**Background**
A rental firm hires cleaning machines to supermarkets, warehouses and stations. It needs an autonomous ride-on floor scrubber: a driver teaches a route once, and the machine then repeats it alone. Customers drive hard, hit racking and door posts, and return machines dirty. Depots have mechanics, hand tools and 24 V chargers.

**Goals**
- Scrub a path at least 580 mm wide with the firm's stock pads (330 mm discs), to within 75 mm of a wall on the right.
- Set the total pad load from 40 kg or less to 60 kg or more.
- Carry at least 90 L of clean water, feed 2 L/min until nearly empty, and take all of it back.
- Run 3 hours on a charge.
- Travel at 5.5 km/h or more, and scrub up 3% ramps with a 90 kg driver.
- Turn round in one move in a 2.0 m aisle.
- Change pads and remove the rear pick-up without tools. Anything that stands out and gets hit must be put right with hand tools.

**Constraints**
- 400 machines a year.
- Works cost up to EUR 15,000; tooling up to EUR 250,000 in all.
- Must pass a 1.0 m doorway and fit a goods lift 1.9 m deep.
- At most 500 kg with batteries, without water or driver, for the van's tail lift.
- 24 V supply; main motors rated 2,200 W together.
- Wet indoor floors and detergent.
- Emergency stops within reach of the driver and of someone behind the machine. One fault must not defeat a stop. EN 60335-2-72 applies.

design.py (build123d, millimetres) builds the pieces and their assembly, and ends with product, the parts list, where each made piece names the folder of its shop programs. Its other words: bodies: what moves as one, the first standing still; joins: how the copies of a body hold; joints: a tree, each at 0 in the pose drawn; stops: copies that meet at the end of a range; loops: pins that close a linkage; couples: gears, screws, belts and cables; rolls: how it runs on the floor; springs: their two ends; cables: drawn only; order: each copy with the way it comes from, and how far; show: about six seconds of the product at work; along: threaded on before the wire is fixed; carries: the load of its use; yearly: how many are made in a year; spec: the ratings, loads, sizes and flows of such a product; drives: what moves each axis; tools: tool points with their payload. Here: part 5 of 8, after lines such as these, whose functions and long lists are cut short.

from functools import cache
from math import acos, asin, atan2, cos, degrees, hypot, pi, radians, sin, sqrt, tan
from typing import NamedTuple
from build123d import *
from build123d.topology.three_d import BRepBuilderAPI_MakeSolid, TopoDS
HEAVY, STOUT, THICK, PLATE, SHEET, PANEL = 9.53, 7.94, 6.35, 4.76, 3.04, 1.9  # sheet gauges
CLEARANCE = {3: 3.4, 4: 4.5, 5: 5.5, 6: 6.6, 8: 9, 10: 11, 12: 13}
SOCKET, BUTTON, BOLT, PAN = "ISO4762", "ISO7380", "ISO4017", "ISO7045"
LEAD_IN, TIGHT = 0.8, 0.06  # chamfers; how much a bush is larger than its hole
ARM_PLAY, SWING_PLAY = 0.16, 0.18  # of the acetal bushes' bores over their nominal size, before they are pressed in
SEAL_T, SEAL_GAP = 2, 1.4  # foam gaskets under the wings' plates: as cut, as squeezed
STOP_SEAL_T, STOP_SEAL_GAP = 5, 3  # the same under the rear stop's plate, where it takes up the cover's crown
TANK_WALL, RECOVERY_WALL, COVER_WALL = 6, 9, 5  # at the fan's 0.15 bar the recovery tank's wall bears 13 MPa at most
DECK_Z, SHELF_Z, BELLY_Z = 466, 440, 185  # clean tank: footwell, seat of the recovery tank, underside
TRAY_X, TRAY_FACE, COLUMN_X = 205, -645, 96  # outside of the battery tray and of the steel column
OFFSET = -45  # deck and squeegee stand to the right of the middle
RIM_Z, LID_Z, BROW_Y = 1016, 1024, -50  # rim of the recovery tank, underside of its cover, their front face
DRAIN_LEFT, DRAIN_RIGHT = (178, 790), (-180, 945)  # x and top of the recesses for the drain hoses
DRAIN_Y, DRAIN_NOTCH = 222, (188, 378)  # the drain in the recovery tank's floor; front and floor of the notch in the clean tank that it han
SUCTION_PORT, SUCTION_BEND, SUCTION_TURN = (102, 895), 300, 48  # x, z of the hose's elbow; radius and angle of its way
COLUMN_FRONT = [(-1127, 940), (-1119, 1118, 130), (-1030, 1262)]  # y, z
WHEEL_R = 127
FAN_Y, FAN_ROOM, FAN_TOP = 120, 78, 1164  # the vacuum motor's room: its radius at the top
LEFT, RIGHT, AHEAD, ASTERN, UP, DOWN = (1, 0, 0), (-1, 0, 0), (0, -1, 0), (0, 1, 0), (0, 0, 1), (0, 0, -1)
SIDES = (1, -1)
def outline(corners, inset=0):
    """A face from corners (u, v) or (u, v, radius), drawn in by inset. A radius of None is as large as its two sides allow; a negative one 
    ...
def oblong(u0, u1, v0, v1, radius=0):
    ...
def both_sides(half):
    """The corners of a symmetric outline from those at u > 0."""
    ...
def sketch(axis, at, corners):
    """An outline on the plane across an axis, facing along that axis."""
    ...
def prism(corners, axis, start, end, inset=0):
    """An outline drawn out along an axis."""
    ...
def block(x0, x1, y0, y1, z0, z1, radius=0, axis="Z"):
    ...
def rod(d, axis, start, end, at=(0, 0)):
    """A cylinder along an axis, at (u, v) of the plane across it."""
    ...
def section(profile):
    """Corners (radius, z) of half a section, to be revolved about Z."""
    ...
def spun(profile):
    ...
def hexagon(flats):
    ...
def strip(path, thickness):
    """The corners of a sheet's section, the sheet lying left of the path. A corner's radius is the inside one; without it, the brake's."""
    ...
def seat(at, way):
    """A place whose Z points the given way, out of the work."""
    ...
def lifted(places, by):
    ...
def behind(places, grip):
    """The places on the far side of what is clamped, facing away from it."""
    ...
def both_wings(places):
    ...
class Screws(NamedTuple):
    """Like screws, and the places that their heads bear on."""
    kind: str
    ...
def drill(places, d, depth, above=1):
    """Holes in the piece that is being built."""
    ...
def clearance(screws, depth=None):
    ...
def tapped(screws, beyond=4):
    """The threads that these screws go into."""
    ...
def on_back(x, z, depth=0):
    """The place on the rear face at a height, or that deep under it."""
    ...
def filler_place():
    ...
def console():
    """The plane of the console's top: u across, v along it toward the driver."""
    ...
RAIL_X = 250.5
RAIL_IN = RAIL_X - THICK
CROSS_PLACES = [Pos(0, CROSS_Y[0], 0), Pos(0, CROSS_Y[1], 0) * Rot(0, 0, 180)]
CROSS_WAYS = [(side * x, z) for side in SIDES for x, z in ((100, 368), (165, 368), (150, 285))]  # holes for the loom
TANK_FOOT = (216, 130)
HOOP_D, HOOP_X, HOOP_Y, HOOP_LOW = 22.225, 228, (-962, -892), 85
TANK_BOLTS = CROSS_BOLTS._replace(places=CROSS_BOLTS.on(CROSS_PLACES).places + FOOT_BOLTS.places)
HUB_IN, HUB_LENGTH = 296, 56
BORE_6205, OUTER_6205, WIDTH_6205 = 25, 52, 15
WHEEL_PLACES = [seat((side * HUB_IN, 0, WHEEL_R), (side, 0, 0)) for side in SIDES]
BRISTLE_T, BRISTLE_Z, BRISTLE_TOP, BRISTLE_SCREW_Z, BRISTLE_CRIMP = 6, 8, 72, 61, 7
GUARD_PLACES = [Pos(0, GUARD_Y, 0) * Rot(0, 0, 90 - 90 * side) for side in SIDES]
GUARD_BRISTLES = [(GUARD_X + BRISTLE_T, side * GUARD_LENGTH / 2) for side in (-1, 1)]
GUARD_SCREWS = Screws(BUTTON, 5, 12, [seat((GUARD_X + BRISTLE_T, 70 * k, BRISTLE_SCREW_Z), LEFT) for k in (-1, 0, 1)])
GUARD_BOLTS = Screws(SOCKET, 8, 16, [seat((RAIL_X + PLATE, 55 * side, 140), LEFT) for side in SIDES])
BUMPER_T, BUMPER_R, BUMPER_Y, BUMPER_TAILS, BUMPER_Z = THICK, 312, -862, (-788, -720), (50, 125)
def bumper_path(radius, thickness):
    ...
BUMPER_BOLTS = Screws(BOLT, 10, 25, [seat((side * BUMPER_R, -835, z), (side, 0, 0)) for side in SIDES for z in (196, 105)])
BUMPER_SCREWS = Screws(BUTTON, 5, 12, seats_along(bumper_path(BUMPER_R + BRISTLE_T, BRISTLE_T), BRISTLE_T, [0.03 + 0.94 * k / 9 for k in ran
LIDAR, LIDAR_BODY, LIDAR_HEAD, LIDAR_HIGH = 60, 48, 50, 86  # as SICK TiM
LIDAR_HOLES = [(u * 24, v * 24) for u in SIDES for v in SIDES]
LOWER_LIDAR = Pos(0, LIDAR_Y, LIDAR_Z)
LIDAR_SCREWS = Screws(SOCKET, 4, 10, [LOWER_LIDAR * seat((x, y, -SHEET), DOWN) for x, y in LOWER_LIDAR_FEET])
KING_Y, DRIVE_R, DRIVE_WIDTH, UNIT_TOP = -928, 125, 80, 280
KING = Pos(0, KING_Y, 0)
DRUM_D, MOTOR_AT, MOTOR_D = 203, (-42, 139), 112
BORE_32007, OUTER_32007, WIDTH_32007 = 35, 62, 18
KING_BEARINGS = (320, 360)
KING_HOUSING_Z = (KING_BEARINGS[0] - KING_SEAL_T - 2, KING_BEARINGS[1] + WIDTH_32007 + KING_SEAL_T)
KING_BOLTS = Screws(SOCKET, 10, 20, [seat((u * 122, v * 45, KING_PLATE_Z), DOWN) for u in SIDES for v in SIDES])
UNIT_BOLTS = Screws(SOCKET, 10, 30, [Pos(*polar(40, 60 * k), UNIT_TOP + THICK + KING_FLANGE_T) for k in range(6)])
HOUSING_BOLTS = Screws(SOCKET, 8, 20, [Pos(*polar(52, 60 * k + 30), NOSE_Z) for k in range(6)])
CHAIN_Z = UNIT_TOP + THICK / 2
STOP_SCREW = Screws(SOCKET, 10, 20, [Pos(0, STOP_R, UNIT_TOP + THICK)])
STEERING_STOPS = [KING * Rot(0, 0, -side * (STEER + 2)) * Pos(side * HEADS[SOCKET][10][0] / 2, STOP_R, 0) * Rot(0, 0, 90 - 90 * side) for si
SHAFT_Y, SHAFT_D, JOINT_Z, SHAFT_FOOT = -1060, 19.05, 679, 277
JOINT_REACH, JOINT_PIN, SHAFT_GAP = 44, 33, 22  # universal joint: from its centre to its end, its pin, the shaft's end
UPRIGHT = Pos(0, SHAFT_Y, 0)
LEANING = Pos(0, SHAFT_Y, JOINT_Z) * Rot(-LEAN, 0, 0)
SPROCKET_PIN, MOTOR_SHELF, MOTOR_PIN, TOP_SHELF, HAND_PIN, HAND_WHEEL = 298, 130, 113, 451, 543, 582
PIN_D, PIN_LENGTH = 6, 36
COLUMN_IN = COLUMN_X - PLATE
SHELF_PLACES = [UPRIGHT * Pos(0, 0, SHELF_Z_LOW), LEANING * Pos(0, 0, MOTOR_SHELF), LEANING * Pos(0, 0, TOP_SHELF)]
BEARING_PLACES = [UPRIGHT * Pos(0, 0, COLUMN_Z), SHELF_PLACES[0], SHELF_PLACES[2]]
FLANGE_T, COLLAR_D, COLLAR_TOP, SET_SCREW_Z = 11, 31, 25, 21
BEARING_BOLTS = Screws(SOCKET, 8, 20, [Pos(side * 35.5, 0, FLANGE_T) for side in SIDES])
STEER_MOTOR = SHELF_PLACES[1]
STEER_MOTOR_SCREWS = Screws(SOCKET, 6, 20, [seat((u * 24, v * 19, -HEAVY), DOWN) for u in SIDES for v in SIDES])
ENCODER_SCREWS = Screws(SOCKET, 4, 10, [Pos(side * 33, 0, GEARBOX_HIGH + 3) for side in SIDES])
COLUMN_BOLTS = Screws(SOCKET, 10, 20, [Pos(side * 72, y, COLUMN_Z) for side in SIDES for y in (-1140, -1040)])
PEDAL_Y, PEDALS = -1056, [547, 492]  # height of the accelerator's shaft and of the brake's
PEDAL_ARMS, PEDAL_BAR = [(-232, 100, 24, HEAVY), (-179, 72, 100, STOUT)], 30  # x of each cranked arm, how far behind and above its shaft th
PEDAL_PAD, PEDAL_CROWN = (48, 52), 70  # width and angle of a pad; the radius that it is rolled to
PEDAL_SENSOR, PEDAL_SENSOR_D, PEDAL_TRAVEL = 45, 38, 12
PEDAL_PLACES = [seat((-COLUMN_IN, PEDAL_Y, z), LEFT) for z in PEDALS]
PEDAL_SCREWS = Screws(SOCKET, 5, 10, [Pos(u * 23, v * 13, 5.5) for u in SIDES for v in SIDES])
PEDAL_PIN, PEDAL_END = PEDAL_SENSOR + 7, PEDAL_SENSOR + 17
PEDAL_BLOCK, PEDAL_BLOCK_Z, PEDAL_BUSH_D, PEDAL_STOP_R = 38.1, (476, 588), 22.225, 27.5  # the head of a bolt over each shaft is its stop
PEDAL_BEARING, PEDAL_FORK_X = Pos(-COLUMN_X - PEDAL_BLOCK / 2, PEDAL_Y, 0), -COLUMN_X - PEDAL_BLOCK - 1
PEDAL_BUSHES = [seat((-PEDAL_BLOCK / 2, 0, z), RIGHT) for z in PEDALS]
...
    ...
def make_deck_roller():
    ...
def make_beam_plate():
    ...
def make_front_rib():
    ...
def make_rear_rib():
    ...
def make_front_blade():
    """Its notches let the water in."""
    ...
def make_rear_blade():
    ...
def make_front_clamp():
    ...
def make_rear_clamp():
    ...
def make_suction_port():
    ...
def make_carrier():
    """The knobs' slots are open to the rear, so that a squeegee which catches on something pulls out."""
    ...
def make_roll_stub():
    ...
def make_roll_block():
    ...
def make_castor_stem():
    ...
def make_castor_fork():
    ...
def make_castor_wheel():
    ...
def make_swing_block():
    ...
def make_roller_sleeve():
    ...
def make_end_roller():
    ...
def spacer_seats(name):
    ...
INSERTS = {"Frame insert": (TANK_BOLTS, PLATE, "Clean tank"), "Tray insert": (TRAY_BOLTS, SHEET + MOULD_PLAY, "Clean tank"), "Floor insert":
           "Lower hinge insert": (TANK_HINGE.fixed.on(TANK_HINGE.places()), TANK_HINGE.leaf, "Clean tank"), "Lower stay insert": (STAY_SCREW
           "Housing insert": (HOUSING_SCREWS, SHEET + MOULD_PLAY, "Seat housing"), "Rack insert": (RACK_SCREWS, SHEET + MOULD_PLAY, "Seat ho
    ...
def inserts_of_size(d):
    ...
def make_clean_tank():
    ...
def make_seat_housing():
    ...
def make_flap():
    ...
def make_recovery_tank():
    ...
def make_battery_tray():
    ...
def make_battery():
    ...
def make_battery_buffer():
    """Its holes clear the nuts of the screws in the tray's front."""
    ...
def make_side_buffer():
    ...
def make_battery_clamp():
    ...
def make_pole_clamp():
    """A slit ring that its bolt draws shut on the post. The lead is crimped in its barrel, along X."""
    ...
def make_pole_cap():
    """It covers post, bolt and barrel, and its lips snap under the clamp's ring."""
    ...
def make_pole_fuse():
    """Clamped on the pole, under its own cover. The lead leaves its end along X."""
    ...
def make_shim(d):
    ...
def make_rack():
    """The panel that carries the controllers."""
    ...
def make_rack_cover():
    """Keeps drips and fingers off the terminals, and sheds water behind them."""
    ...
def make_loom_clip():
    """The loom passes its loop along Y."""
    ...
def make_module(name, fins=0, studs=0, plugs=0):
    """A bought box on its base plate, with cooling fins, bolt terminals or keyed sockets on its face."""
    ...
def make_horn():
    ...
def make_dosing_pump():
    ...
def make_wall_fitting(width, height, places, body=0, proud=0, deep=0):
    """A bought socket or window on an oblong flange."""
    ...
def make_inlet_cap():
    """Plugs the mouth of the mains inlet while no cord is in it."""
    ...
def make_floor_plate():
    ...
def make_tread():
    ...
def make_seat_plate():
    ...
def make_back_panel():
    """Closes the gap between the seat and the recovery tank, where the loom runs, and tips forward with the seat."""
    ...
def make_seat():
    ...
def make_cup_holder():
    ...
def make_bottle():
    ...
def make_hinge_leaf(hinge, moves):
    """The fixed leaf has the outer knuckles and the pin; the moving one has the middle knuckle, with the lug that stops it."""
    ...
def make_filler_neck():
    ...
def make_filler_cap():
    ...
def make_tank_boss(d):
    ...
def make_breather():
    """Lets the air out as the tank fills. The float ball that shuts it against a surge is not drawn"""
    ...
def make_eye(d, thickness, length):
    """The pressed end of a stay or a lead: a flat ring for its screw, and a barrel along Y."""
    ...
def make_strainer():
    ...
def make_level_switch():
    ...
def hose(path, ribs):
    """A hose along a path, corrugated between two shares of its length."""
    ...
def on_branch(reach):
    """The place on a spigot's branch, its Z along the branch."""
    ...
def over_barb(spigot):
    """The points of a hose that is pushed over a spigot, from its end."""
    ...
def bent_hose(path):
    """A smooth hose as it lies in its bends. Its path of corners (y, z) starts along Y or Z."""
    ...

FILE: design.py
def make_standpipe():
    """Leads the dirty water up over the highest level, and ahead into the basket."""
    knee = BARB_END + HOSE_BEND
    return bent_hose([(0, HOSE_START), (0, knee, HOSE_BEND), (STANDPIPE_RISE, knee, HOSE_BEND), (STANDPIPE_RISE, knee + HOSE_BEND + 2)])


def make_hose_clamp():
    """A worm-drive band, drawn tight."""
    inner = HOSE_D - 0.8
    with BuildPart() as clamp:
        add([make_ring(inner + 1.6, inner, -4.5, 4.5), block(-9, 9, -inner / 2 - 9, -inner / 2 - 0.4, -5.5, 5.5, 3, "X")])
        extrude(Pos(0, -inner / 2 - 5, 0) * sketch("X", 9, hexagon(7)), 6)
    return clamp.part


def suction_line():
    """The suction hose's corners: on its barb, at its knee, and at its lower end, below its clip."""
    knee = (SPIGOT_PLACES[0] * on_branch((SUCTION_PORT[0] - OFFSET) / sin(radians(SUCTION_TURN)))).position
    down = (CLIP_PLACES[3] * Pos(0, 0, SPIGOT_HIGH)).position - knee
    return over_barb(SPIGOT_PLACES[0])[0], knee, knee + down * ((HOSE_END_Z - knee.Z) / down.Z)


def make_suction_hose():
    return hose(FilletPolyline(*suction_line(), radius=SUCTION_BEND).wire(), (0.09, 0.98))


def make_drain_hose(x, low, top, ribs=(0.12, 0.3)):
    """It stands in its recess with the plug up. Its cuff, between two collars, is pinched to hold the water back."""
    path = Edge.make_three_point_arc(*(on_back(x, low + (top - 50 - low) * k / 2, HOSE_LIFT).position for k in range(3)))
    tube = hose(path, ribs)
    with BuildPart() as drain:
        add([tube, seat(path @ 1, path % 1) * spun([(0, 0), (20, 0), (20, -14), (24, -14), (24, 12), (20, 12), (20, 16), (23, 16), (23, 26, -2), (9, 26), (9, 38, -2), (0, 38)])])
        add([on_back(x, top - drop, HOSE_LIFT) * Rot(90, 0, 0) * spun(oblong(HOSE_D / 2 - 2, HOSE_D / 2 + 2, -length / 2, length / 2)) for drop, length in CUFF_COLLARS])
    return drain.part


def make_dirty_drain_hose():
    """It leaves the elbow under the tank's floor, and is bent up into its clip. Taken out and lowered, it lies below all the water."""
    (x, top), start = DRAIN_RIGHT, over_barb(SPIGOT_PLACES[1])[0]
    joint, knee = on_back(x, CUFF_TOP, HOSE_LIFT).position, DRAIN_Y + BARB_END + DRAIN_BEND + 10
    with BuildPart() as drain:
        add(Pos(x, 0, 0) * bent_hose([(start.Y, start.Z), (knee, start.Z, DRAIN_BEND), (joint.Y, joint.Z - 20, 60), (joint.Y, joint.Z - 4)]))
        add(Pos(joint) * make_ring(HOSE_D + 4, HOSE_BORE + 3, -9, 6))
        add(make_drain_hose(x, CUFF_TOP, top, (0.04, 0.26)))
    return drain.part


def make_drain_stub():
    start, end = over_barb(SPIGOT_PLACES[2])[0], on_back(DRAIN_LEFT[0], STUB_TOP, HOSE_LIFT).position
    with BuildPart() as stub:
        add(Pos(start.X, 0, 0) * bent_hose([(start.Y, start.Z), (end.Y - 20, start.Z, HOSE_BEND), (end.Y, end.Z)]))
    return stub.part


def make_hose_clip():
    centre = (0, CLIP_BASE + HOSE_D / 2)
    with BuildPart() as clip:
        add([rod(HOSE_D + 3.2, "Y", -7, 7, centre), block(-9, 9, -7, 7, 0, 7)])
        add([rod(HOSE_D, "Y", -7, 7, centre), block(-18, 18, -7, 7, centre[1], 60)], mode=Mode.SUBTRACT)
        drill([Pos(0, 0, 9)], 9.5, 7.5)
        Hole(CLEARANCE[CLIP_SCREWS.d] / 2, 2)
    return clip.part


def make_basket():
    """Hangs ahead of the standpipe's mouth, by two pegs that snap into the rim. The jet strikes its baffle."""
    with BuildPart() as basket:
        add([block(-56, 56, -116, -1, -105, -58, 6), block(54, 56, -110, -7, -58, -4), block(-48, 48, -3, 14, 0, 2, 3)])
        add([block(side * 44 - 4, side * 44 + 4, -3, -1, -58, 1) for side in SIDES])
        add(block(-54, 54, -114, -3, -103, -57, 4), mode=Mode.SUBTRACT)
        with Locations((0, -58, -104)), GridLocations(9, 0, 11, 1):
            Box(3, 94, 4, mode=Mode.SUBTRACT)
        add([peg * spun([*barbed(PEG_D, RECOVERY_WALL, 0.4), (0, 0)]) for peg in BASKET_PEGS])
    return basket.part


def make_fan_plate():
    with BuildPart() as plate:
        extrude(sketch("Z", LID_Z - SHEET, oblong(*GASKET)), SHEET)
        drill([FAN], FAN_EYE, SHEET)
        clearance(FAN_SCREWS)
        clearance(FAN_PLATE_SCREWS)
    return plate.part


def make_gasket():
    with BuildPart() as gasket:
        add(prism(oblong(*GASKET), "Z", LID_Z - SHEET - GASKET_T, LID_Z - SHEET))
        add(prism(oblong(*GASKET), "Z", RIM_Z - 10, LID_Z, 12), mode=Mode.SUBTRACT)
    return gasket.part


def make_fan():
    """The wet air leaves the slots in its shell. Cooling air enters the top of the motor, and leaves the slots in its side."""
    motor = FAN_MOTOR_D / 2
    with BuildPart() as fan:
        revolve(section([(FAN_EYE / 2, 0), (FAN_D / 2, 0, -1), (FAN_D / 2, FAN_SHOULDER, -5), (motor, FAN_SHOULDER), (motor, FAN_HIGH, -2), (FAN_INTAKE_D / 2, FAN_HIGH), (FAN_INTAKE_D / 2, 108), (0, 108), (0, 100), (4.03, 100),
                         (4.03, 62), (68, 62), (68, 10), (FAN_EYE / 2, 10)]), Axis.Z)
        with PolarLocations(FAN_D / 2 - 2, 12), Locations((0, 0, 46)):
            Box(12, 7, 28, mode=Mode.SUBTRACT)
        with PolarLocations(motor - 13, 8), Locations((0, 0, 118)):
            Box(32, 16, 18, mode=Mode.SUBTRACT)
        add(make_ring(FAN_SEAL[0] + 2, FAN_SEAL[1] - 1, 0, FAN_SEAL[3]), mode=Mode.SUBTRACT)
        tapped(FAN_SCREWS.on([FAN.inverse()]), 1)
    return fan.part


def make_fan_baffle():
    """Squeezed between the motor and the wall of its room."""
    return make_ring(2 * FAN_ROOM + 8, FAN_MOTOR_D - 1, 0, FOAM_T)


def make_fan_collar():
    """Squeezed by a third between the motor and the top of its room."""
    return make_ring(FAN_MOTOR_D - 8, FAN_INTAKE_D + 6, 0, FOAM_T)


def make_duct(length):
    """Its louvres lean toward Y."""
    r, behind_wall = DUCT_D / 2, -COVER_WALL - 0.2
    with BuildPart() as louvres:
        with Locations((0, 0, -1)), GridLocations(0, 10, 1, 4):
            Box(DUCT_D, 1, 6, rotation=(-30, 0, 0))
        add(rod(DUCT_D - 1, "Z", -5, 2), mode=Mode.INTERSECT)
    with BuildPart() as duct:
        revolve(section([(r - 1.2, -length), (r - LEAD_IN, -length), (r, LEAD_IN - length), (r, behind_wall - 4), (r + 0.4, behind_wall), (r, behind_wall), (r, 0),
                         (r + 3, 0), (r + 3, 2), (r - 1.2, 2)]), Axis.Z)
        add(louvres.part)
    return duct.part


def make_fan_seal():
    return make_ring(*FAN_SEAL[:2], 0, FAN_SEAL[2])


def make_impeller():
    with BuildPart() as impeller:
        add([rod(126, "Z", 28, 30), rod(8, "Z", 20, 99)])
        with PolarLocations(43, 9), Locations(Pos(0, 0, 20) * Rot(0, 0, 35)):
            Box(40, 1.5, 16)
    return impeller.part


def make_float_cage():
    """The ball seats in the mouth of its neck."""
    eye, inner = FAN_EYE / 2, FLOAT_D / 2 + 3
    with BuildPart() as cage:
        revolve(section([(eye, 0), (62, 0), (62, -3), (eye + 3, -3), (eye + 3, 3 - FLOAT_NECK), (inner + 3, 3 - FLOAT_NECK), (inner + 3, -FLOAT_CAGE, -3), (0, -FLOAT_CAGE), (0, 3 - FLOAT_CAGE),
                         (inner, 3 - FLOAT_CAGE), (inner, -FLOAT_NECK), (eye, -FLOAT_NECK)]), Axis.Z)
        with PolarLocations(inner + 2, 12), Locations((0, 0, -(FLOAT_NECK + FLOAT_CAGE - 6) / 2)):
            Box(10, 10, FLOAT_CAGE - FLOAT_NECK - 14, mode=Mode.SUBTRACT)
        clearance(FAN_SCREWS.on([(FAN * Pos(0, 0, -SHEET)).inverse()]))
    return cage.part


def make_float():
    with BuildPart() as ball:
        Sphere(FLOAT_D / 2)
    return ball.part


# ---------------------------------------------------------------- lamps, buttons, straps
def make_beacon_base():
    with BuildPart() as base:
        revolve(section([(6, 0), (BEACON_D / 2 + 1, 0), (BEACON_D / 2 + 1, 18), (BEACON_D / 2 + 3, 19), (BEACON_D / 2 + 3, 30), (BEACON_D / 2 - 1, 30), (BEACON_D / 2 - 1, 20), (BEACON_D / 2 - 2.5, 20),
                         (BEACON_D / 2 - 2.5, 4), (18, 4), (16, 95, -3), (0, 95), (0, 6), (6, 6)]), Axis.Z)
        clearance(BEACON_SCREWS.on([BEACON.inverse()]))
    return base.part


def make_beacon_lens():
    radius, dome, top = BEACON_D / 2 - 1, BEACON_D / 2 - 3, HEIGHT - BEACON.position.Z
    ribs = [(radius - 1.2 * (k % 2) - k / 10, 36 + 5.5 * k) for k in range(12)]
    with BuildPart() as lens:
        revolve(section([(radius - 7, 20), (radius, 20), *ribs, (dome, top - dome - 1), (dome, top, dome), (0, top), (0, top - 3), (dome - 3, top - 3, dome - 3), (dome - 3, 36), (radius - 7, 31)]), Axis.Z)
    return lens.part


def make_round_fitting(face, high, barrel, deep, bevel=0.7, grip=None):
    """Lamps, buttons and cameras: a head on z = 0, and a barrel behind it. Those in a rubber grommet have a lip behind the wall that they grip."""
    lip = [(barrel / 2, -grip - 4), (barrel / 2 + 0.8, -grip - 0.5), (barrel / 2, -grip - 0.5)] if grip else []
    with BuildPart() as fitting:
        revolve(section([(0, -deep), (barrel / 2 - 0.6, -deep), (barrel / 2, 0.6 - deep), *lip, (barrel / 2, 0), *([(face / 2, 0)] if face > barrel else []), (face / 2, high, -bevel), (0, high)]), Axis.Z)
    return fitting.part


def make_turn_lamp():
    """Its lens stands in the collar of its rubber grommet."""
    with BuildPart() as lamp:
        add([make_round_fitting(28, 4, LAMP_D + GROMMET_GRIP, 16, 1.5, COVER_WALL), spun([(0, 0), (8.5, 0), (8.5, 13, 8.5), (0, 13)])])
    return lamp.part


def make_camera(face, high, barrel, deep, grip=None):
    with BuildPart() as camera:
        add(make_round_fitting(face, high, barrel, deep, grip=grip))
        revolve(section([(0, high - 2.5), (barrel / 5, high - 3), (barrel / 2 - 2.5, high), (0, high)]), Axis.Z, mode=Mode.SUBTRACT)
    return camera.part


def stop_key(play=0):
    """The lug that keeps a stop switch from turning in its plate, or the notch for it, as IEC 60947-5-1."""
    return block(-1.5 - play, 1.5 + play, 10, 12.8 + play, -PANEL, 0)


def make_stop_switch():
    with BuildPart() as switch:
        add([make_round_fitting(44, 5, 22, 30), stop_key()])
    return switch.part


def make_stop_plate():
    width, length = STOP_PLATE
    with BuildPart() as plate:
        extrude(sketch("Z", -PANEL, oblong(-width / 2, width / 2, -length / 2, length / 2, 10)), PANEL)
        Hole(PANEL_HOLE / 2)
        add(stop_key(0.15), mode=Mode.SUBTRACT)
        clearance(STOP_PLATE_SCREWS)
    return plate.part


def make_stop_gasket():
    width, length = STOP_PLATE
    with BuildPart() as gasket:
        extrude(sketch("Z", -STOP_SEAL_T, oblong(-width / 2, width / 2, -length / 2, length / 2, 10)), STOP_SEAL_T)
        Hole(RING_WAY / 2)
        clearance(STOP_PLATE_SCREWS)
    return gasket.part


def make_stop_knob():
    with BuildPart() as knob:
        revolve(section([(0, 5), (12, 5), (12, 18), (20, 20), (20, 28, 4), (0, 31)]), Axis.Z)
        with PolarLocations(20.4, 24), Locations((0, 0, 24)):
            Cylinder(1.4, 12, mode=Mode.SUBTRACT)
    return knob.part


def make_key_switch():
    with BuildPart() as switch:
        add(make_round_fitting(28, 8, 22, 32, 1.5))
        extrude(sketch("X", -1.2, both_sides([(4, 8), (4, 14), (11, 18, 4), (11, 36, 8)])), 2.4)
    return switch.part


def make_lock_ring():
    with BuildPart() as ring:
        extrude(sketch("Z", -5, hexagon(26)), 5)
        add(rod(28, "Z", -5, 0), mode=Mode.INTERSECT)
        Hole(11)
    return ring.part


def make_rocker():
    with BuildPart() as rocker:
        add([block(-13, 13, -23, 23, 0, 3, 4), block(-10.5, 10.5, -18.4, 18.4, -24, 0)])
        extrude(sketch("X", -10, [(-19, 3), (19, 3), (19, 12, 2), (0, 6, 20), (-19, 7, 2)]), 20)
        extrude(sketch("X", -4, both_sides([(19.1, -PANEL), (18.4, -PANEL - 8)])), 8)
    return rocker.part


def make_start_plate():
    with BuildPart() as plate:
        extrude(sketch("Z", 0, both_sides([(50, -45, 8), (39, 45, 8)])), PANEL)
        drill([START.inverse() * START_BUTTON], PANEL_HOLE, PANEL)
        clearance(START_SCREWS.on([START.inverse()]))
    return plate.part


def make_strap_reel():
    width, height, depth = REEL
    with BuildPart() as reel:
        extrude(sketch("Y", -height / 2, [(-width / 2, 0), (width / 2, 0), (width / 2, depth, 30), (-width / 2, depth, 22)]), height)
        fillet([e for e in reel.edges().filter_by(Plane.XZ) if e.center().Z > 1], 6)
        extrude(sketch("Z", 0, oblong(-width / 2 - 18, 0, -40, 40, 6)), 5)
        clearance(REEL_SCREWS)
    return reel.part


def make_strap_tab():
    """The end of the strap, with the wire eye that is hooked on the wing."""
    eye = [(-28, REEL[2] + 2, 3), (28, REEL[2] + 2, 3), (0, REEL[2] + 26, 6)]
    with BuildPart() as tab:
        extrude(sketch("X", -5.5, eye), 3)
        add(prism(eye, "X", -6, -2, 2.8), mode=Mode.SUBTRACT)
        extrude(sketch("Z", REEL[2], oblong(-7, -1, -19, 19, 2)), 7)
    return tab.part


def make_strap_stud():
    with BuildPart() as stud:
        revolve(section([(0, -CAP_SCREWS.length), (1.5, -CAP_SCREWS.length), (2, 0.5 - CAP_SCREWS.length), (2, 0), (5, 0), (5, 2), (2.8, 2), (2.8, 6), (5, 6), (5, 9, 2), (0, 9)]), Axis.Z)
        extrude(sketch("Z", 6, hexagon(3)), 3, mode=Mode.SUBTRACT)
    return stud.part


# ---------------------------------------------------------------- console and sensors
def in_window(side, low, high, play, radius):
    """The corners of what fills a window of the sensor panel between two heights."""
    inner, outer, _ = WINDOW
    return [(side * u, v, radius) for u, v in ((inner + play, low), *((outer - play + WINDOW_TAPER * v, v) for v in (low, high)), (inner + play, high))]


def make_sensor_panel():
    foot, top, end = on_front(0, PANEL_FOOT, BREAST).position, Vector(0, *COLUMN_FRONT[1][:2]), (CONSOLE_TOP * Pos(0, PANEL_END, 0)).position
    top += SLANT * ((console().origin - top).dot(console().z_dir) / SLANT.dot(console().z_dir))
    with BuildPart() as panel:
        extrude(sketch("X", -PANEL_HALF, strip([(foot.Y, foot.Z), COLUMN_FRONT[1], (top.Y, top.Z, 3), (end.Y, end.Z)], PANEL)), 2 * PANEL_HALF)
        add([LOUVRE * prism(in_window(side, -WINDOW[2], 2 * WINDOW[2], 0, 2), "Z", -12, 1) - WINDOW_TOP * block(-200, 200, 0, 100, -40, 40) for side in SIDES], mode=Mode.SUBTRACT)
        drill([LOUVRE], 12, PANEL + 1)
        drill(lifted([FRONT_CAMERA], PANEL), PANEL_HOLE, PANEL + 2)
        drill(lifted([UPPER_LIDAR], PANEL), LIDAR_HEAD + 1, PANEL + 1)
        for screws in (PANEL_SCREWS, LOUVRE_SCREWS, HOOD_SCREWS):
            clearance(screws)
    return panel.part


def tapered(corners, low, high, draft):
    """An outline drawn up with draft."""
    return Solid.make_loft([Pos(0, 0, z) * outline(corners, (z - low) * tan(radians(draft))).outer_wire() for z in (low, high)], ruled=True)


def make_louvre():
    """The slats are cored from behind."""
    (half, tall, high), (back, face) = POD, SLAT_Z
    with BuildPart() as louvre:
        for side in SIDES:
            for v in (SLAT_PITCH * (k - (SLATS - 1) / 2) for k in range(SLATS)):
                slat, core = (in_window(side, v - wide / 2, v + wide / 2, SLAT_PLAY + wall, 3 - wall) for wall in (0, 2) for wide in [SLAT_WIDE - 2 * wall])
                add([tapered(slat, 0, face, 15), tapered(slat, 0, -back, 1.5).mirror(Plane.XY)])
                add(tapered(core, back, face - LOUVRE_T, 1.5), mode=Mode.SUBTRACT)
        add(tapered(oblong(-half, half, -tall, tall, 12), 0, high, 2))
        add(tapered(oblong(3.5 - half, half - 3.5, 3.5 - tall, tall - 3.5, 8.5), LOUVRE_T, high, -1), mode=Mode.SUBTRACT)
        Hole(6, 4)
        clearance(LOUVRE_SCREWS.on([LOUVRE.inverse()]))
    return louvre.part


def make_depth_camera():
    width, height, depth = DEPTH_CAMERA
    with BuildPart() as camera:
        extrude(sketch("Z", LOUVRE_T, oblong(-width / 2, width / 2, -height / 2, height / 2, 9)), depth)
        chamfer(camera.edges().group_by(Axis.Z)[-1], 2)
        with BuildSketch(Plane.XY.offset(LOUVRE_T + depth)):
            RectangleRounded(28, 24, 4)
            with GridLocations(0, 47, 1, 2):
                SlotOverall(26, 16)
        extrude(amount=-1.5, mode=Mode.SUBTRACT)
        drill([Pos(0, 0, LOUVRE_T + depth)], 12, 3)
        tapped(LOUVRE_SCREWS.on([LOUVRE.inverse()]), 1.5)
    return camera.part


def hood_body(inset):
    return tapered([(inset - 41, -50, 8), (41 - inset, -50, 8), (41 - inset, 33 - inset, 7 - inset), (inset - 41, 33 - inset, 7 - inset)], 0, HOOD_HIGH - inset, 3)


def hood_mouth():
    return prism([(-60, 0), (-18, 0), (-6, HOOD_HIGH), (-60, HOOD_HIGH)], "X", -50, 50)


def make_lidar_hood():
    with BuildPart() as hood:
        add(hood_body(0))
        fillet(hood.edges().group_by(Axis.Z)[-1], 4)
        add(hood_body(HOOD_T), mode=Mode.SUBTRACT)
        add(hood_mouth(), mode=Mode.SUBTRACT)
        for side in SIDES:
            extrude(sketch("Z", 0, [(side * x, y, r) for x, y, r in ((18.5, -29.5, 3), (39.5, -29.5, 6), (39.5, -17.5, 0), (21, -17.5, 1), (18.5, -20.5, 1))]), HOOD_T)
        drill([Pos(u, v, HOOD_T) for u, v in LIDAR_HOLES if v < 0], CLEARANCE[4], HOOD_T)
    return hood.part


def make_console_cover():
    half, front, rear = COVER_PLATE
    with BuildPart() as cover:
        extrude(sketch("Z", 0, oblong(-half, half, front, rear, 8)), PANEL)
        drill([CONSOLE_TOP.inverse() * LEANING * Pos(0, 0, console_height() + PANEL)], 54, PANEL)
        clearance(COVER_PLATE_SCREWS.on([CONSOLE_TOP.inverse()]))
    return cover.part


def make_screen_bezel():
    (width, height, _), (u, v) = SCREEN, SCREEN_AT
    with BuildPart() as bezel:
        extrude(sketch("Z", 0, WING_PLATE), PANEL)
        extrude(sketch("Z", 0, oblong(u - width / 2 + 8, u + width / 2 - 8, v - height / 2 + 8, v + height / 2 - 8, 3)), PANEL, mode=Mode.SUBTRACT)
        clearance(WING_SCREWS.on([WING_TOP.inverse()]))
    return bezel.part


def make_screen():
    width, height, depth = SCREEN
    with BuildPart() as screen:
        extrude(sketch("Z", -depth, oblong(-width / 2, width / 2, -height / 2, height / 2, 4)), depth)
    return screen.part


def make_control_panel():
    (u, v), keys = ROCKER_AT, Pos(*KEYPAD_AT, PANEL)
    with BuildPart() as panel:
        extrude(sketch("Z", 0, [(-u, v, r) for u, v, r in WING_PLATE]), PANEL)
        extrude(sketch("Z", 0, oblong(u - 10.7, u + 10.7, v - 18.6, v + 18.6, 0.3)), PANEL, mode=Mode.SUBTRACT)
        add(keys * block(-10, 10, 54, 57, -PANEL, 0, 1.4), mode=Mode.SUBTRACT)  # for the keypad's tail
        drill([Pos(*at, PANEL) for at in (KEY_AT, STOP_AT)], PANEL_HOLE, PANEL)
        add(Pos(*STOP_AT, PANEL) * stop_key(0.15), mode=Mode.SUBTRACT)
        drill([keys * Pos(*at) for at in LEVEL_LAMPS], LAMP_WINDOW, PANEL)
        drill([keys * Pos(*at) for at in BOARD_HOLES], 4.2, PANEL)
        clearance(WING_SCREWS.on([WING_TOP.inverse()]))
    return panel.part


def make_wing_gasket():
    """Turned over, it serves the other wing."""
    with BuildPart() as gasket:
        extrude(sketch("Z", -SEAL_T, WING_PLATE), SEAL_T)
        extrude(sketch("Z", -SEAL_T, WING_OPENING), SEAL_T, mode=Mode.SUBTRACT)
        clearance(WING_SCREWS.on([WING_TOP.inverse()]))
    return gasket.part


def make_keypad():
    """Its film is unbroken, and seals the panel's holes for lamps, stand-offs and tail. Over each lamp it is left clear, and embossed."""
    width, height, thickness = KEYPAD
    with BuildPart() as keypad:
        extrude(sketch("Z", 0, oblong(-width / 2, width / 2, -height / 2, height / 2, 6)), thickness)
        with BuildSketch(Plane.XY.offset(thickness)):
            with Locations(*((side * 34, v) for side in SIDES for v in sorted({v for _, v in LEVEL_LAMPS}))):
                RectangleRounded(18, 11, 3)
            with Locations((4, 18), (-28, 20), (-10, 44)):
                Circle(11.5)
        extrude(amount=0.7)
        with BuildSketch(Plane.XY.offset(thickness)), Locations(*LEVEL_LAMPS):
            Circle(LAMP_WINDOW / 2 + 0.4)
        extrude(amount=0.3)
    return keypad.part


def make_panel_board():
    width, height, thickness = BOARD
    with BuildPart() as board:
        extrude(sketch("Z", 0, oblong(-width / 2, width / 2, -height / 2, height / 2, 2)), thickness)
        with Locations(*BOARD_HOLES):
            Hole(1.6)
    return board.part


# ---------------------------------------------------------------- where the copies stand
LIFTS = (DECK_LIFT, SQUEEGEE_LIFT)
ARM_PLACES = [place for lift in LIFTS for place in lift.arms()]
PIN_SPOTS = [spot for lift in LIFTS for spot in lift.pins()]
KING_BEARING_PLACES = [KING * Pos(0, 0, z) for z in KING_BEARINGS]
WHEEL_BEARING_PLACES = [wheel * Pos(0, 0, z) for wheel in WHEEL_PLACES for z in (0, HUB_LENGTH - WIDTH_6205)]
ROD_ENDS = [lift.strut(PLUNGER_PIN + PLATE) for lift in LIFTS]
# end washers: king pin, rear wheels, swing post, brush hubs, roll stub; two more are clamped between the actuators' rods and the plungers
WASHER_PLACES = [KING_BEARING_PLACES[1] * Pos(0, 0, WIDTH_32007), *lifted(WHEEL_PLACES, HUB_LENGTH), Pos(OFFSET, 0, SWING_Z[1] + BUSH_FLANGE + 0.3),
                 *(brush * seat((0, 0, HUB_TOP - HUB_HIGH), DOWN) for brush in BRUSH_PLACES), ROLL_AXIS * Pos(0, 0, ROLL_END)]
END_BOLTS = Screws(BOLT, 12, 25, lifted(WASHER_PLACES, PLATE))
SWING_BUSH_PLACES = [frame * seat((0, 0, z), way) for frame, ends in ((BEAM, SWING_Z), (ROLL_AXIS, (ROLL_FRONT, ROLL_FRONT + ROLL_BLOCK))) for z, way in zip(ends, (DOWN, UP))]

# cross pins: sprocket, the two yokes, steering motor, hand wheel, the two pedals
CROSS_PINS = [frame * cross_hole(z)[0] * Pos(0, 0, -PIN_LENGTH) for frame, z in
              ((UPRIGHT, SPROCKET_PIN), (UPRIGHT, JOINT_Z - JOINT_PIN), (LEANING, JOINT_PIN), (LEANING, MOTOR_PIN), (LEANING, HAND_PIN), *((place, PEDAL_PIN) for place in PEDAL_PLACES))]
SET_SCREWS = [place * set_screw_place(SHAFT_D, SET_SCREW_Z) for place in BEARING_PLACES] + [STEER_MOTOR * rotor_screw_place()]
KNOB_PLACES = [*side_spots(SIDE_KNOBS, GUIDE_TOP + KNOB_WASHER), *(BEAM * Pos(x, y, CARRIER_TOP) for x, y in BEAM_KNOBS), *(BEAM * Pos(x, y, BEAM_TOP) for x, y in RINSE_KNOBS)]
STOP_PLACES = [WING_TOP * Pos(*STOP_AT, PANEL), REAR_STOP]
KEY_PLACE = WING_TOP * Pos(*KEY_AT, PANEL)
RING_PLACES = [*lifted([STOP_PLACES[0], KEY_PLACE, START_BUTTON], -PANEL), FRONT_CAMERA * Pos(0, 0, -CAMERA_SAG), REAR_STOP * Pos(0, 0, -PANEL)]
# lock nuts M8: the deck's ears, its roller bracket, the dosing pump
NUT_PLACES = [*behind(EAR_BOLTS.on([DECK_LIFT.ears()]).places, PLATE + HEAVY), *behind(BRACKET_BOLTS.places, BRACKET_WASHER + 2 * HEAVY), *behind(PUMP_BOLTS.places, 5 + PLATE)]
# lock nuts M10: the deck's roller, the steering's stop screw, the squeegee's castors, the drag link
LARGE_NUT_PLACES = [seat((*ROLLER_AT, ROLLER_LOW - 1 - PLATE), DOWN), *behind(STOP_SCREW.on([KING]).places, THICK), *(BEAM * Pos(x, y, CARRIER_TOP) for x, y in CASTORS),
                    *behind(DRAG_ENDS[:1], DRAG_WIDE / 2 + THICK), *behind(DRAG_ENDS[1:], DRAG_WIDE / 2)]
WELD_NUT_PLACES = [place for screws, length in list(SPACERS.values())[1:] for place in behind(screws.places, BUSH_FLANGE + length + PLATE)]
GROMMET_PLACES = [*(member * seat((x, 0, z), AHEAD) for member in CROSS_PLACES for x, z in CROSS_WAYS), *WING_WAYS]
STRAP_STUDS = both_wings(CAP_SCREWS.places[1:])
STANDOFFS = [KEYPAD_PLACE * seat((u, v, 0), DOWN) for u, v in BOARD_HOLES]
SCREWS = {
    "Tank bolt": TANK_BOLTS, "Bumper bolt": BUMPER_BOLTS, "Bumper screw": BUMPER_SCREWS, "Guard screw": GUARD_SCREWS.on(GUARD_PLACES), "Guard bolt": GUARD_BOLTS.on(GUARD_PLACES),
    "Lidar screw": LIDAR_SCREWS, "Unit bolt": UNIT_BOLTS.on([KING]), "Housing bolt": HOUSING_BOLTS.on([KING]), "End bolt": END_BOLTS, "Bearing bolt": BEARING_BOLTS.on(BEARING_PLACES),
    "Motor screw": STEER_MOTOR_SCREWS.on([STEER_MOTOR]), "Encoder screw": ENCODER_SCREWS.on([STEER_MOTOR]), "Column bolt": COLUMN_BOLTS, "Pedal screw": PEDAL_SCREWS.on(PEDAL_PLACES),
    "Computer screw": COMPUTER_SCREWS, "Hanger bolt": DECK_HANGER_BOLTS, "Swing bolt": SWING_BOLTS, "Ear bolt": EAR_BOLTS.on([DECK_LIFT.ears()]),
    "Gearbox bolt": GEAR_BOLTS.on(BRUSH_PLACES), "Valve screw": VALVE_SCREWS, "Strap screw": SIDE_SCREWS_OWN.on(SIDE_PLACES), "Roller bolt": ROLLER_BOLT, "Bracket bolt": BRACKET_BOLTS,
    "Front blade screw": FRONT_BLADE_SCREWS.on([BEAM]), "Rear blade screw": REAR_BLADE_SCREWS.on([BEAM]), "End roller bolt": END_ROLLER_BOLTS, "Pump bolt": PUMP_BOLTS,
    "Tray bolt": TRAY_BOLTS, "Housing screw": HOUSING_SCREWS, "Rack screw": RACK_SCREWS, "Module screw": MODULE_SCREWS, "Floor screw": FLOOR_SCREWS, "Shin screw": SHIN_SCREWS,
    "Upper cowl screw": FLANK_SCREWS[0], "Column screw": FLANK_SCREWS[1], "Lower cowl screw": FLANK_SCREWS[2], "Cowl foot screw": COWL_FOOT_SCREWS,
    "Fitting screw": WALL_FITTING_SCREWS, "Cup screw": CUP_SCREWS, "Seat bolt": SEAT_BOLTS, "Seat hinge screw": SEAT_HINGE.fixed, "Seat leaf screw": SEAT_HINGE.moving,
    "Lower hinge screw": INSERTS["Lower hinge insert"][0], "Upper hinge screw": INSERTS["Upper hinge insert"][0], "Brow screw": INSERTS["Brow insert"][0], "Cover screw": INSERTS["Cover insert"][0],
    "Clip screw": CLIP_SCREWS, "Fan plate screw": FAN_PLATE_SCREWS, "Fan screw": FAN_SCREWS, "Beacon screw": BEACON_SCREWS, "Start screw": START_SCREWS,
    "Reel screw": REEL_SCREWS.on(REELS), "Panel screw": PANEL_SCREWS, "Louvre screw": LOUVRE_SCREWS, "Hood screw": HOOD_SCREWS, "Console screw": COVER_PLATE_SCREWS,
    "Wing screw": WING_SCREWS, "Cap screw": CAP_SCREWS._replace(places=both_wings(CAP_SCREWS.places[:1])), "Board screw": BOARD_SCREWS, "Stop screw": STOP_SCREW.on([KING]), "Earth screw": EARTH_SCREW,
    "Lower stay screw": STAY_SCREWS[0], "Upper stay screw": STAY_SCREWS[1], "Pedal bolt": PEDAL_BOLTS.on([PEDAL_BEARING]), "Clamp bolt": CLAMP_BOLTS, "Roof screw": ROOF_SCREWS,
    "Loom screw": LOOM_SCREWS, "Flap screw": FLAP_HINGE.fixed._replace(places=FLAP_SCREWS[0].places + FLAP_SCREWS[1].places), "King bolt": KING_BOLTS.on([KING]), "Horn screw": HORN_SCREWS.on([HORN]),
    "Post screw": POST_SCREWS, "Front drag bolt": DRAG_BOLTS[0], "Rear drag bolt": DRAG_BOLTS[1], "Block bolt": BLOCK_BOLTS.on([DRAG_FOOT]), "Pitch screw": PITCH_SCREWS.on([BEAM]),
    "Fulcrum screw": FULCRUM_SCREWS.on([BEAM]), "Stop plate screw": STOP_PLATE_SCREWS.on([REAR_STOP]), "Shroud screw": SHROUD_SCREWS, "Back panel screw": BACK_PANEL_SCREWS}


def copies(piece, places):
    return [place * piece for place in places]


def screwed(name):
    return copies(make_screw(SCREWS[name]), SCREWS[name].places)


def inserted(name):
    screws, grip, _ = INSERTS[name]
    return copies(make_insert(screws.d), lifted(screws.places, -grip))


def insert_bodies(d):
    return copies(make_insert_body(d), [insert.place for insert in inserts_of_size(d)])


def spaced(name):
    screws, length = SPACERS[name]
    return copies(make_bush(screws.d + 0.4, SPACER_D, SPACER_FLANGE, length), spacer_seats(name))


if __name__ == "__main__":
    assembly = Compound(children=[
        Pos(0, 0, WHEEL_R) * make_axle(),  # Axle
        *copies(make_side_rail(), [Pos(RAIL_IN, 0, 0), Pos(-RAIL_X, 0, 0)]),  # Side rail
        *copies(make_cross_member(), CROSS_PLACES),  # Cross member
        Pos() * make_nose_plate(),  # Nose plate
        Pos() * make_cowl_plate(),  # Cowl plate
        Pos() * make_hanger_pad(),  # Hanger pad
        *copies(make_steering_stop(), STEERING_STOPS),  # Steering stop
        *copies(make_stub_axle(), WHEEL_PLACES),  # Stub axle
        *copies(make_tank_foot(), [Pos(side * TANK_FOOT[0], TANK_FOOT[1], BELLY_Z - PLATE) * Rot(0, 0, 90 - 90 * side) for side in SIDES]),  # Tank foot
        *copies(make_bumper_boss(), lifted(BUMPER_BOLTS.places, -BUMPER_T)),  # Bumper boss
        *copies(make_hoop(), [Pos(side * HOOP_X, 0, 0) for side in SIDES]),  # Hoop
        Pos(OFFSET, 0, AXLE_TOP) * make_swing_post(),  # Swing post
        *copies(make_swing_stop(), [Pos(OFFSET, 0, AXLE_TOP + HEAVY * k) * Rot(0, 0, end) * Rot(0, 180 * k, 0) for k, end in enumerate(SWING)]),  # Swing stop
        *copies(make_wheel_guard(), GUARD_PLACES),  # Wheel guard
        *copies(make_guard_gusset(), GUARD_PLACES),  # Guard gusset
        *copies(make_bristles(GUARD_BRISTLES, GUARD_SCREWS), GUARD_PLACES),  # Guard brush
        Pos() * make_bumper(),  # Bumper
        Pos() * make_lidar_guard(),  # Lidar guard
        Pos() * make_lidar_shelf(),  # Lidar shelf
        Pos() * make_bristles(bumper_path(BUMPER_R + BRISTLE_T, BRISTLE_T), BUMPER_SCREWS),  # Bumper brush
        *copies(make_lidar(), [LOWER_LIDAR, UPPER_LIDAR * Pos(0, 0, -LIDAR_BODY)]),  # Lidar
        *copies(make_rear_rim(), WHEEL_PLACES),  # Rear rim
        *copies(make_rear_tyre(), WHEEL_PLACES),  # Rear tyre
        *copies(make_ring(33.6, BORE_6205, 0, WIDTH_6205), WHEEL_BEARING_PLACES),  # Wheel bearing inner ring
        *copies(make_ring(OUTER_6205, 33.7, 0.3, WIDTH_6205 - 0.3) + make_ring(OUTER_6205, 44, 0, WIDTH_6205), WHEEL_BEARING_PLACES),  # Wheel bearing outer ring
        *copies(make_wheel_spacer(), WHEEL_PLACES),  # Wheel spacer
        *copies(make_end_washer(), WASHER_PLACES + ROD_ENDS),  # End washer
        KING * make_king_plate(),  # King plate
        KING * make_king_housing(),  # King housing
        *copies(make_ring(OUTER_32007, 48.1, 0, WIDTH_32007), KING_BEARING_PLACES),  # King bearing cup
        *copies(make_ring(48, BORE_32007, 0, WIDTH_32007), KING_BEARING_PLACES),  # King bearing cone
        KING * make_ring(44, BORE_32007 + 0.1, KING_BEARINGS[0] + WIDTH_32007, KING_BEARINGS[1]),  # King bearing spacer
        KING * Pos(0, 0, KING_HOUSING_Z[0] + 0.5) * make_king_seal(),  # King seal
        KING * Pos(0, 0, KING_HOUSING_Z[1]) * make_king_cap(),  # King cap
        KING * make_king_pin(),  # King pin
        KING * make_large_sprocket(),  # Large sprocket
        KING * make_wheel_unit(),  # Wheel unit
        KING * seat((-122, *MOTOR_AT), RIGHT) * make_brake_cap(),  # Brake cap
        KING * seat((0, 0, DRIVE_R), LEFT) * make_drive_tyre(),  # Drive tyre
        KING * Pos(0, 0, CHAIN_Z) * make_chain(),  # Chain
        UPRIGHT * make_small_sprocket(),  # Small sprocket
        Pos() * make_column_foot(),  # Column foot
        *copies(make_column_side(), [Pos(COLUMN_X + COLUMN_IN, 0, 0), Pos()]),  # Column side
        *copies(make_shelf(), SHELF_PLACES),  # Shelf
        *copies(make_cross_bar(), BAR_PLACES),  # Cross bar
        *copies(make_flange_bearing(), BEARING_PLACES),  # Flange bearing
        *copies(make_bearing_collar(), BEARING_PLACES),  # Bearing collar
        *copies(make_set_screw(), SET_SCREWS),  # Set screw
        UPRIGHT * make_lower_shaft(),  # Lower shaft
        LEANING * make_upper_shaft(),  # Upper shaft
        UPRIGHT * Pos(0, 0, JOINT_Z) * Rot(180, 0, 0) * make_yoke(0),  # Lower yoke
        LEANING * make_joint_cross(),  # Joint cross
        LEANING * make_yoke(90),  # Upper yoke
        *copies(make_dowel(PIN_D, 0, PIN_LENGTH), CROSS_PINS),  # Cross pin
        STEER_MOTOR * make_steering_motor(),  # Steering motor
        STEER_MOTOR * make_steering_quill(),  # Steering quill
        STEER_MOTOR * make_encoder(),  # Steering encoder
        STEER_MOTOR * make_encoder_rotor(),  # Encoder rotor
        LEANING * make_hand_wheel(),  # Hand wheel
        LEANING * make_bellows(),  # Bellows
        *copies(make_pedal_sensor(), PEDAL_PLACES),  # Pedal sensor
        *copies(make_pedal_rotor(), PEDAL_PLACES),  # Pedal rotor
        PEDAL_BEARING * make_pedal_block(),  # Pedal block
        *copies(make_ring(PEDAL_BUSH_D + TIGHT, SHAFT_D + 0.08, -PEDAL_BLOCK, 0), [PEDAL_BEARING * bush for bush in PEDAL_BUSHES]),  # Pedal bush
        *copies(make_pedal_stop(), [Pos(PEDAL_FORK_X, PEDAL_Y, z) * Rot(180 + PEDAL_TRAVEL / 2, 0, 0) for z in PEDALS]),  # Pedal stop
        *copies(make_pedal_shaft(), PEDAL_PLACES),  # Pedal shaft
        Pos(0, PEDAL_Y, PEDALS[0]) * make_accelerator_arm(),  # Accelerator arm
        Pos(0, PEDAL_Y, PEDALS[1]) * make_brake_arm(),  # Brake arm
        *copies(make_pedal(), [Pos(x + gauge / 2, PEDAL_Y + reach, z + rise - PEDAL_CROWN) for z, (x, reach, rise, gauge) in zip(PEDALS, PEDAL_ARMS)]),  # Pedal
        COMPUTER * make_computer(),  # Computer
        BAR_PLACES[2] * make_modem(),  # Modem
        *copies(make_hanger(), [lift.hanger() for lift in LIFTS]),  # Hanger
        *copies(make_ears(), [lift.ears() for lift in LIFTS]),  # Ears
        DECK_LIFT.ears() * make_ear_foot(),  # Ear foot
        *copies(make_lift_arm(), ARM_PLACES),  # Lift arm
        *copies(make_bush(LINK_PIN_D, BUSH_D + TIGHT, 20, 6, ARM_PLAY), [arm * seat((side * ARM_X_OUT, y, 0), (side, 0, 0)) for arm in ARM_PLACES for side in SIDES for y in (0, LIFT_ARM)]),  # Arm bush
        *copies(make_link_pin(), [seat(spot + (LIFT_OUT, 0, 0), LEFT) for spot in PIN_SPOTS]),  # Link pin
        *copies(make_e_clip(), [seat(spot - (LIFT_OUT + END_PLAY + 0.05, 0, 0), RIGHT) * Rot(0, 0, 90) for spot in PIN_SPOTS]),  # E-clip
        *copies(make_eye_spacer(), [seat(lift.pins()[2], (side, 0, 0)) for lift in LIFTS for side in SIDES]),  # Eye spacer
        *copies(make_actuator(), [lift.actuator() for lift in LIFTS]),  # Actuator
        *copies(make_actuator_rod(), ROD_ENDS),  # Actuator rod
        *copies(make_plunger(), [lift.strut(PLUNGER_PIN) for lift in LIFTS]),  # Plunger
        *copies(make_slide_eye(), [lift.strut(SLIDE_EYE_LENGTH / 2) for lift in LIFTS]),  # Slide eye
        DECK_LIFT.strut(PLUNGER_PIN) * make_deck_spring(),  # Deck spring
        Pos() * make_deck_plate(),  # Deck plate
        *copies(make_brush_motor(), BRUSH_PLACES),  # Brush motor
        *copies(make_brush_spindle(), BRUSH_PLACES),  # Brush spindle
        *copies(make_brush_hub(), BRUSH_PLACES),  # Brush hub
        *copies(make_pad_driver(), BRUSH_PLACES),  # Pad driver
        *copies(make_pad_gimbal(), BRUSH_PLACES),  # Pad gimbal
        *copies(make_pad_socket(), BRUSH_PLACES),  # Pad socket
        *copies(make_pad_clip(), BRUSH_PLACES),  # Pad clip
        *copies(make_pad(), BRUSH_PLACES),  # Pad
        *copies(make_nozzle(), NOZZLES),  # Nozzle
        VALVE * make_water_valve(),  # Water valve
        VALVE * make_dosing_tee(),  # Dosing tee
        *copies(make_side_plate(), [BEAM, BEAM * Pos(0, 0, 2 * SIDE_PLATE_Z + PLATE) * Rot(0, 180, 0)]),  # Side plate
        *copies(make_guide_sleeve(), side_spots(SIDE_KNOBS, SIDE_PLATE_Z)),  # Guide sleeve
        *copies(make_bush(GUIDE_D, GUIDE_BUSH_D + TIGHT, 24, GUIDE_HIGH - 0.5, GUIDE_PLAY), side_spots(SIDE_KNOBS, SIDE_PLATE_Z + GUIDE_HIGH)),  # Guide bush
        *copies(make_guide_post(), side_spots(SIDE_KNOBS, DECK_TOP)),  # Guide post
        *copies(make_ring(24, 8.4, 0, KNOB_WASHER), side_spots(SIDE_KNOBS, GUIDE_TOP)),  # Knob washer
        *copies(make_side_backing(), SIDE_PLACES),  # Side backing
        BEAM * make_side_blade(),  # Left side blade

        BEAM * make_right_side_blade(),  # Right side blade
        *copies(make_side_strap(), SIDE_PLACES),  # Side strap
        *copies(make_star_knob(), KNOB_PLACES),  # Star knob
        *copies(make_adjuster(), side_spots(SIDE_ADJUSTERS, DECK_TOP)),  # Adjuster
        *copies(make_nut(ADJUSTER_D), side_spots(SIDE_ADJUSTERS, SIDE_PLATE_Z + PLATE)),  # Adjuster nut
        DRAG_LINK * make_drag_link(),  # Drag link
        *copies(make_drag_ball(), DRAG_ENDS),  # Drag link ball
        DRAG_FOOT * make_drag_block(),  # Drag block
        Pos() * make_deck_shroud(),  # Deck shroud
        Pos() * make_roller_bracket(),  # Roller bracket
        Pos() * make_roller_leg(),  # Roller leg
        *copies(make_ring(16, 8.4, 0, BRACKET_WASHER), lifted(BRACKET_BOLTS.places, -BRACKET_WASHER)),  # Bracket washer
        Pos(*ROLLER_AT, ROLLER_LOW) * make_deck_roller(),  # Deck roller
        Pos(*ROLLER_AT, ROLLER_LOW) * make_deck_roller_sleeve(),  # Deck roller sleeve
        BEAM * make_swing_block(),  # Swing block
        *copies(make_bush(POST_JOURNAL, POST_JOURNAL + 3 + TIGHT, 35, 16, SWING_PLAY), SWING_BUSH_PLACES),  # Swing bush
        ROLL_AXIS * make_roll_stub(),  # Roll stub
        ROLL_AXIS * Pos(0, 0, ROLL_FRONT) * make_roll_block(),  # Roll block
        *copies(make_castor_stem(), CASTOR_PLACES),  # Castor stem
        *copies(make_castor_fork(), CASTOR_PLACES),  # Castor fork
        *copies(make_castor_wheel(), [place * CASTOR_AXLE for place in CASTOR_PLACES]),  # Castor wheel
        BEAM * make_carrier(),  # Carrier
        *copies(make_nut(PITCH_SCREWS.d), [BEAM * Pos(0, 0, CARRIER_TOP - BEAM_TOP - PITCH_SCREWS.length) * place for place in PITCH_SCREWS.places]),  # Pitch nut
        BEAM * make_beam_plate(),  # Beam plate
        BEAM * make_front_rib(),  # Front rib
        BEAM * make_rear_rib(),  # Rear rib
        BEAM * Pos(0, PORT_Y, BEAM_TOP) * make_suction_port(),  # Suction port
        BEAM * make_front_blade(),  # Front blade
        BEAM * make_rear_blade(),  # Rear blade
        BEAM * make_front_clamp(),  # Front clamp
        BEAM * make_rear_clamp(),  # Rear clamp
        *copies(make_roller_sleeve(), [BEAM * Pos(x, y, BEAM_TOP) for x, y in END_ROLLERS]),  # Roller sleeve
        *copies(make_end_roller(), [BEAM * Pos(x, y, BEAM_TOP + 0.1) for x, y in END_ROLLERS]),  # End roller
        *copies(make_ring(16, 8.4, 0, 1.6), lifted(END_ROLLER_BOLTS.places, -1.6)),  # Roller washer
        Pos() * make_clean_tank(),  # Clean tank
        filler_place() * make_filler_neck(),  # Filler neck
        filler_place() * Pos(0, 0, FILLER_HIGH) * make_filler_cap(),  # Filler cap
        *copies(make_tank_boss(SWITCH_THREAD), TANK_BOSSES),  # Tank boss
        OUTLET * make_tank_boss(STRAINER_THREAD),  # Outlet boss
        BREATHER * make_breather(),  # Breather
        STRAINER * make_strainer(),  # Strainer
        Pos() * make_drain_stub(),  # Drain stub
        *copies(make_level_switch(), LEVEL_SWITCHES),  # Level switch
        HORN * make_horn(),  # Horn
        PUMP * make_dosing_pump(),  # Dosing pump
        Pos() * make_floor_plate(),  # Floor plate
        *copies(make_tread(), [Pos(0, y, DECK_Z + SHEET) for y in TREADS]),  # Tread
        Pos() * make_battery_tray(),  # Battery tray
        *copies(make_battery(), BATTERY_PLACES),  # Battery
        *copies(make_battery_buffer(), BUFFER_PLACES),  # Battery buffer
        *copies(make_side_buffer(), SIDE_BUFFER_PLACES),  # Side buffer
        Pos() * make_battery_clamp(),  # Battery clamp
        POLE_PLACES[0] * make_pole_fuse(),  # Pole fuse
        *copies(make_pole_clamp(), POLE_PLACES[1:]),  # Pole clamp
        *copies(make_pole_cap(), POLE_PLACES[1:]),  # Pole cap
        *copies(make_shim(8), LARGE_SHIMS),  # Large shim
        *copies(make_shim(6), SMALL_SHIMS),  # Small shim
        Pos() * make_rack(),  # Rack
        Pos() * make_rack_cover(),  # Rack cover
        *copies(make_grommet(RACK_WAY_D, SHEET), RACK_WAYS),  # Rack grommet
        *copies(make_loom_clip(), LOOM_CLIPS),  # Loom clip
        EARTH * make_eye(EARTH_SCREW.d, 1, 16),  # Earth lug
        module_place("Charger") * make_module("Charger", fins=14, plugs=3),  # Charger
        module_place("Traction controller") * make_module("Traction controller", studs=4, plugs=2),  # Traction controller
        module_place("Machine controller") * make_module("Machine controller", studs=6, plugs=4),  # Machine controller
        module_place("Steering driver") * make_module("Steering driver", fins=6, plugs=2),  # Steering driver
        module_place("Safety relay") * make_module("Safety relay", studs=2, plugs=1),  # Safety relay
        module_place("Contactor") * make_module("Contactor", studs=2, plugs=1),  # Contactor
        module_place("Main fuse") * make_module("Main fuse", studs=2),  # Main fuse
        module_place("Breakers") * make_module("Breakers", studs=3, plugs=2),  # Breakers
        Pos() * make_seat_housing(),  # Seat housing
        INLET_PLACE * make_wall_fitting(48, 86, INLET_SCREWS, INLET_BODY, 9, INLET_DEEP),  # Mains inlet
        INLET_PLACE * make_inlet_cap(),  # Inlet cap
        PLUG_PLACE * make_wall_fitting(36, 60, PLUG_SCREWS, PLUG_BODY, 14, PLUG_DEEP),  # Battery socket
        GAUGE_PLACE * make_wall_fitting(25, 150, GAUGE_SCREWS),  # Level window
        Pos(*BOTTLE_AT, DECK_Z) * make_bottle(),  # Detergent bottle
        Pos() * make_flap(),  # Flap
        *copies(make_hinge_leaf(FLAP_HINGE, False), FLAP_HINGE.places()),  # Flap hinge
        *copies(make_hinge_leaf(FLAP_HINGE, True), FLAP_HINGE.places()),  # Flap hinge leaf
        *copies(make_magnet_catch(), MAGNET_PLACES),  # Magnet
        Pos() * make_cup_holder(),  # Cup holder
        Pos() * make_hinge_leaf(SEAT_HINGE, False),  # Seat hinge
        Pos() * make_hinge_leaf(SEAT_HINGE, True),  # Seat hinge leaf
        Pos() * make_seat_plate(),  # Seat plate
        Pos() * make_back_panel(),  # Back panel
        *copies(make_foot(), SEAT_FEET),  # Seat foot
        Pos() * make_seat(),  # Seat
        Pos() * make_recovery_tank(),  # Recovery tank
        *copies(make_hinge_leaf(TANK_HINGE, False), TANK_HINGE.places()),  # Tank hinge
        *copies(make_hinge_leaf(TANK_HINGE, True), TANK_HINGE.places()),  # Tank hinge leaf
        *copies(make_eye(STAY_SCREWS[0].d, EYE_T, EYE_LENGTH), STAY_EYES),  # Stay eye
        Pos() * make_suction_hose(),  # Suction hose
        Pos() * make_drain_hose(DRAIN_LEFT[0], HOSE_END_Z, DRAIN_LEFT[1]),  # Clean drain hose
        Pos() * make_dirty_drain_hose(),  # Dirty drain hose
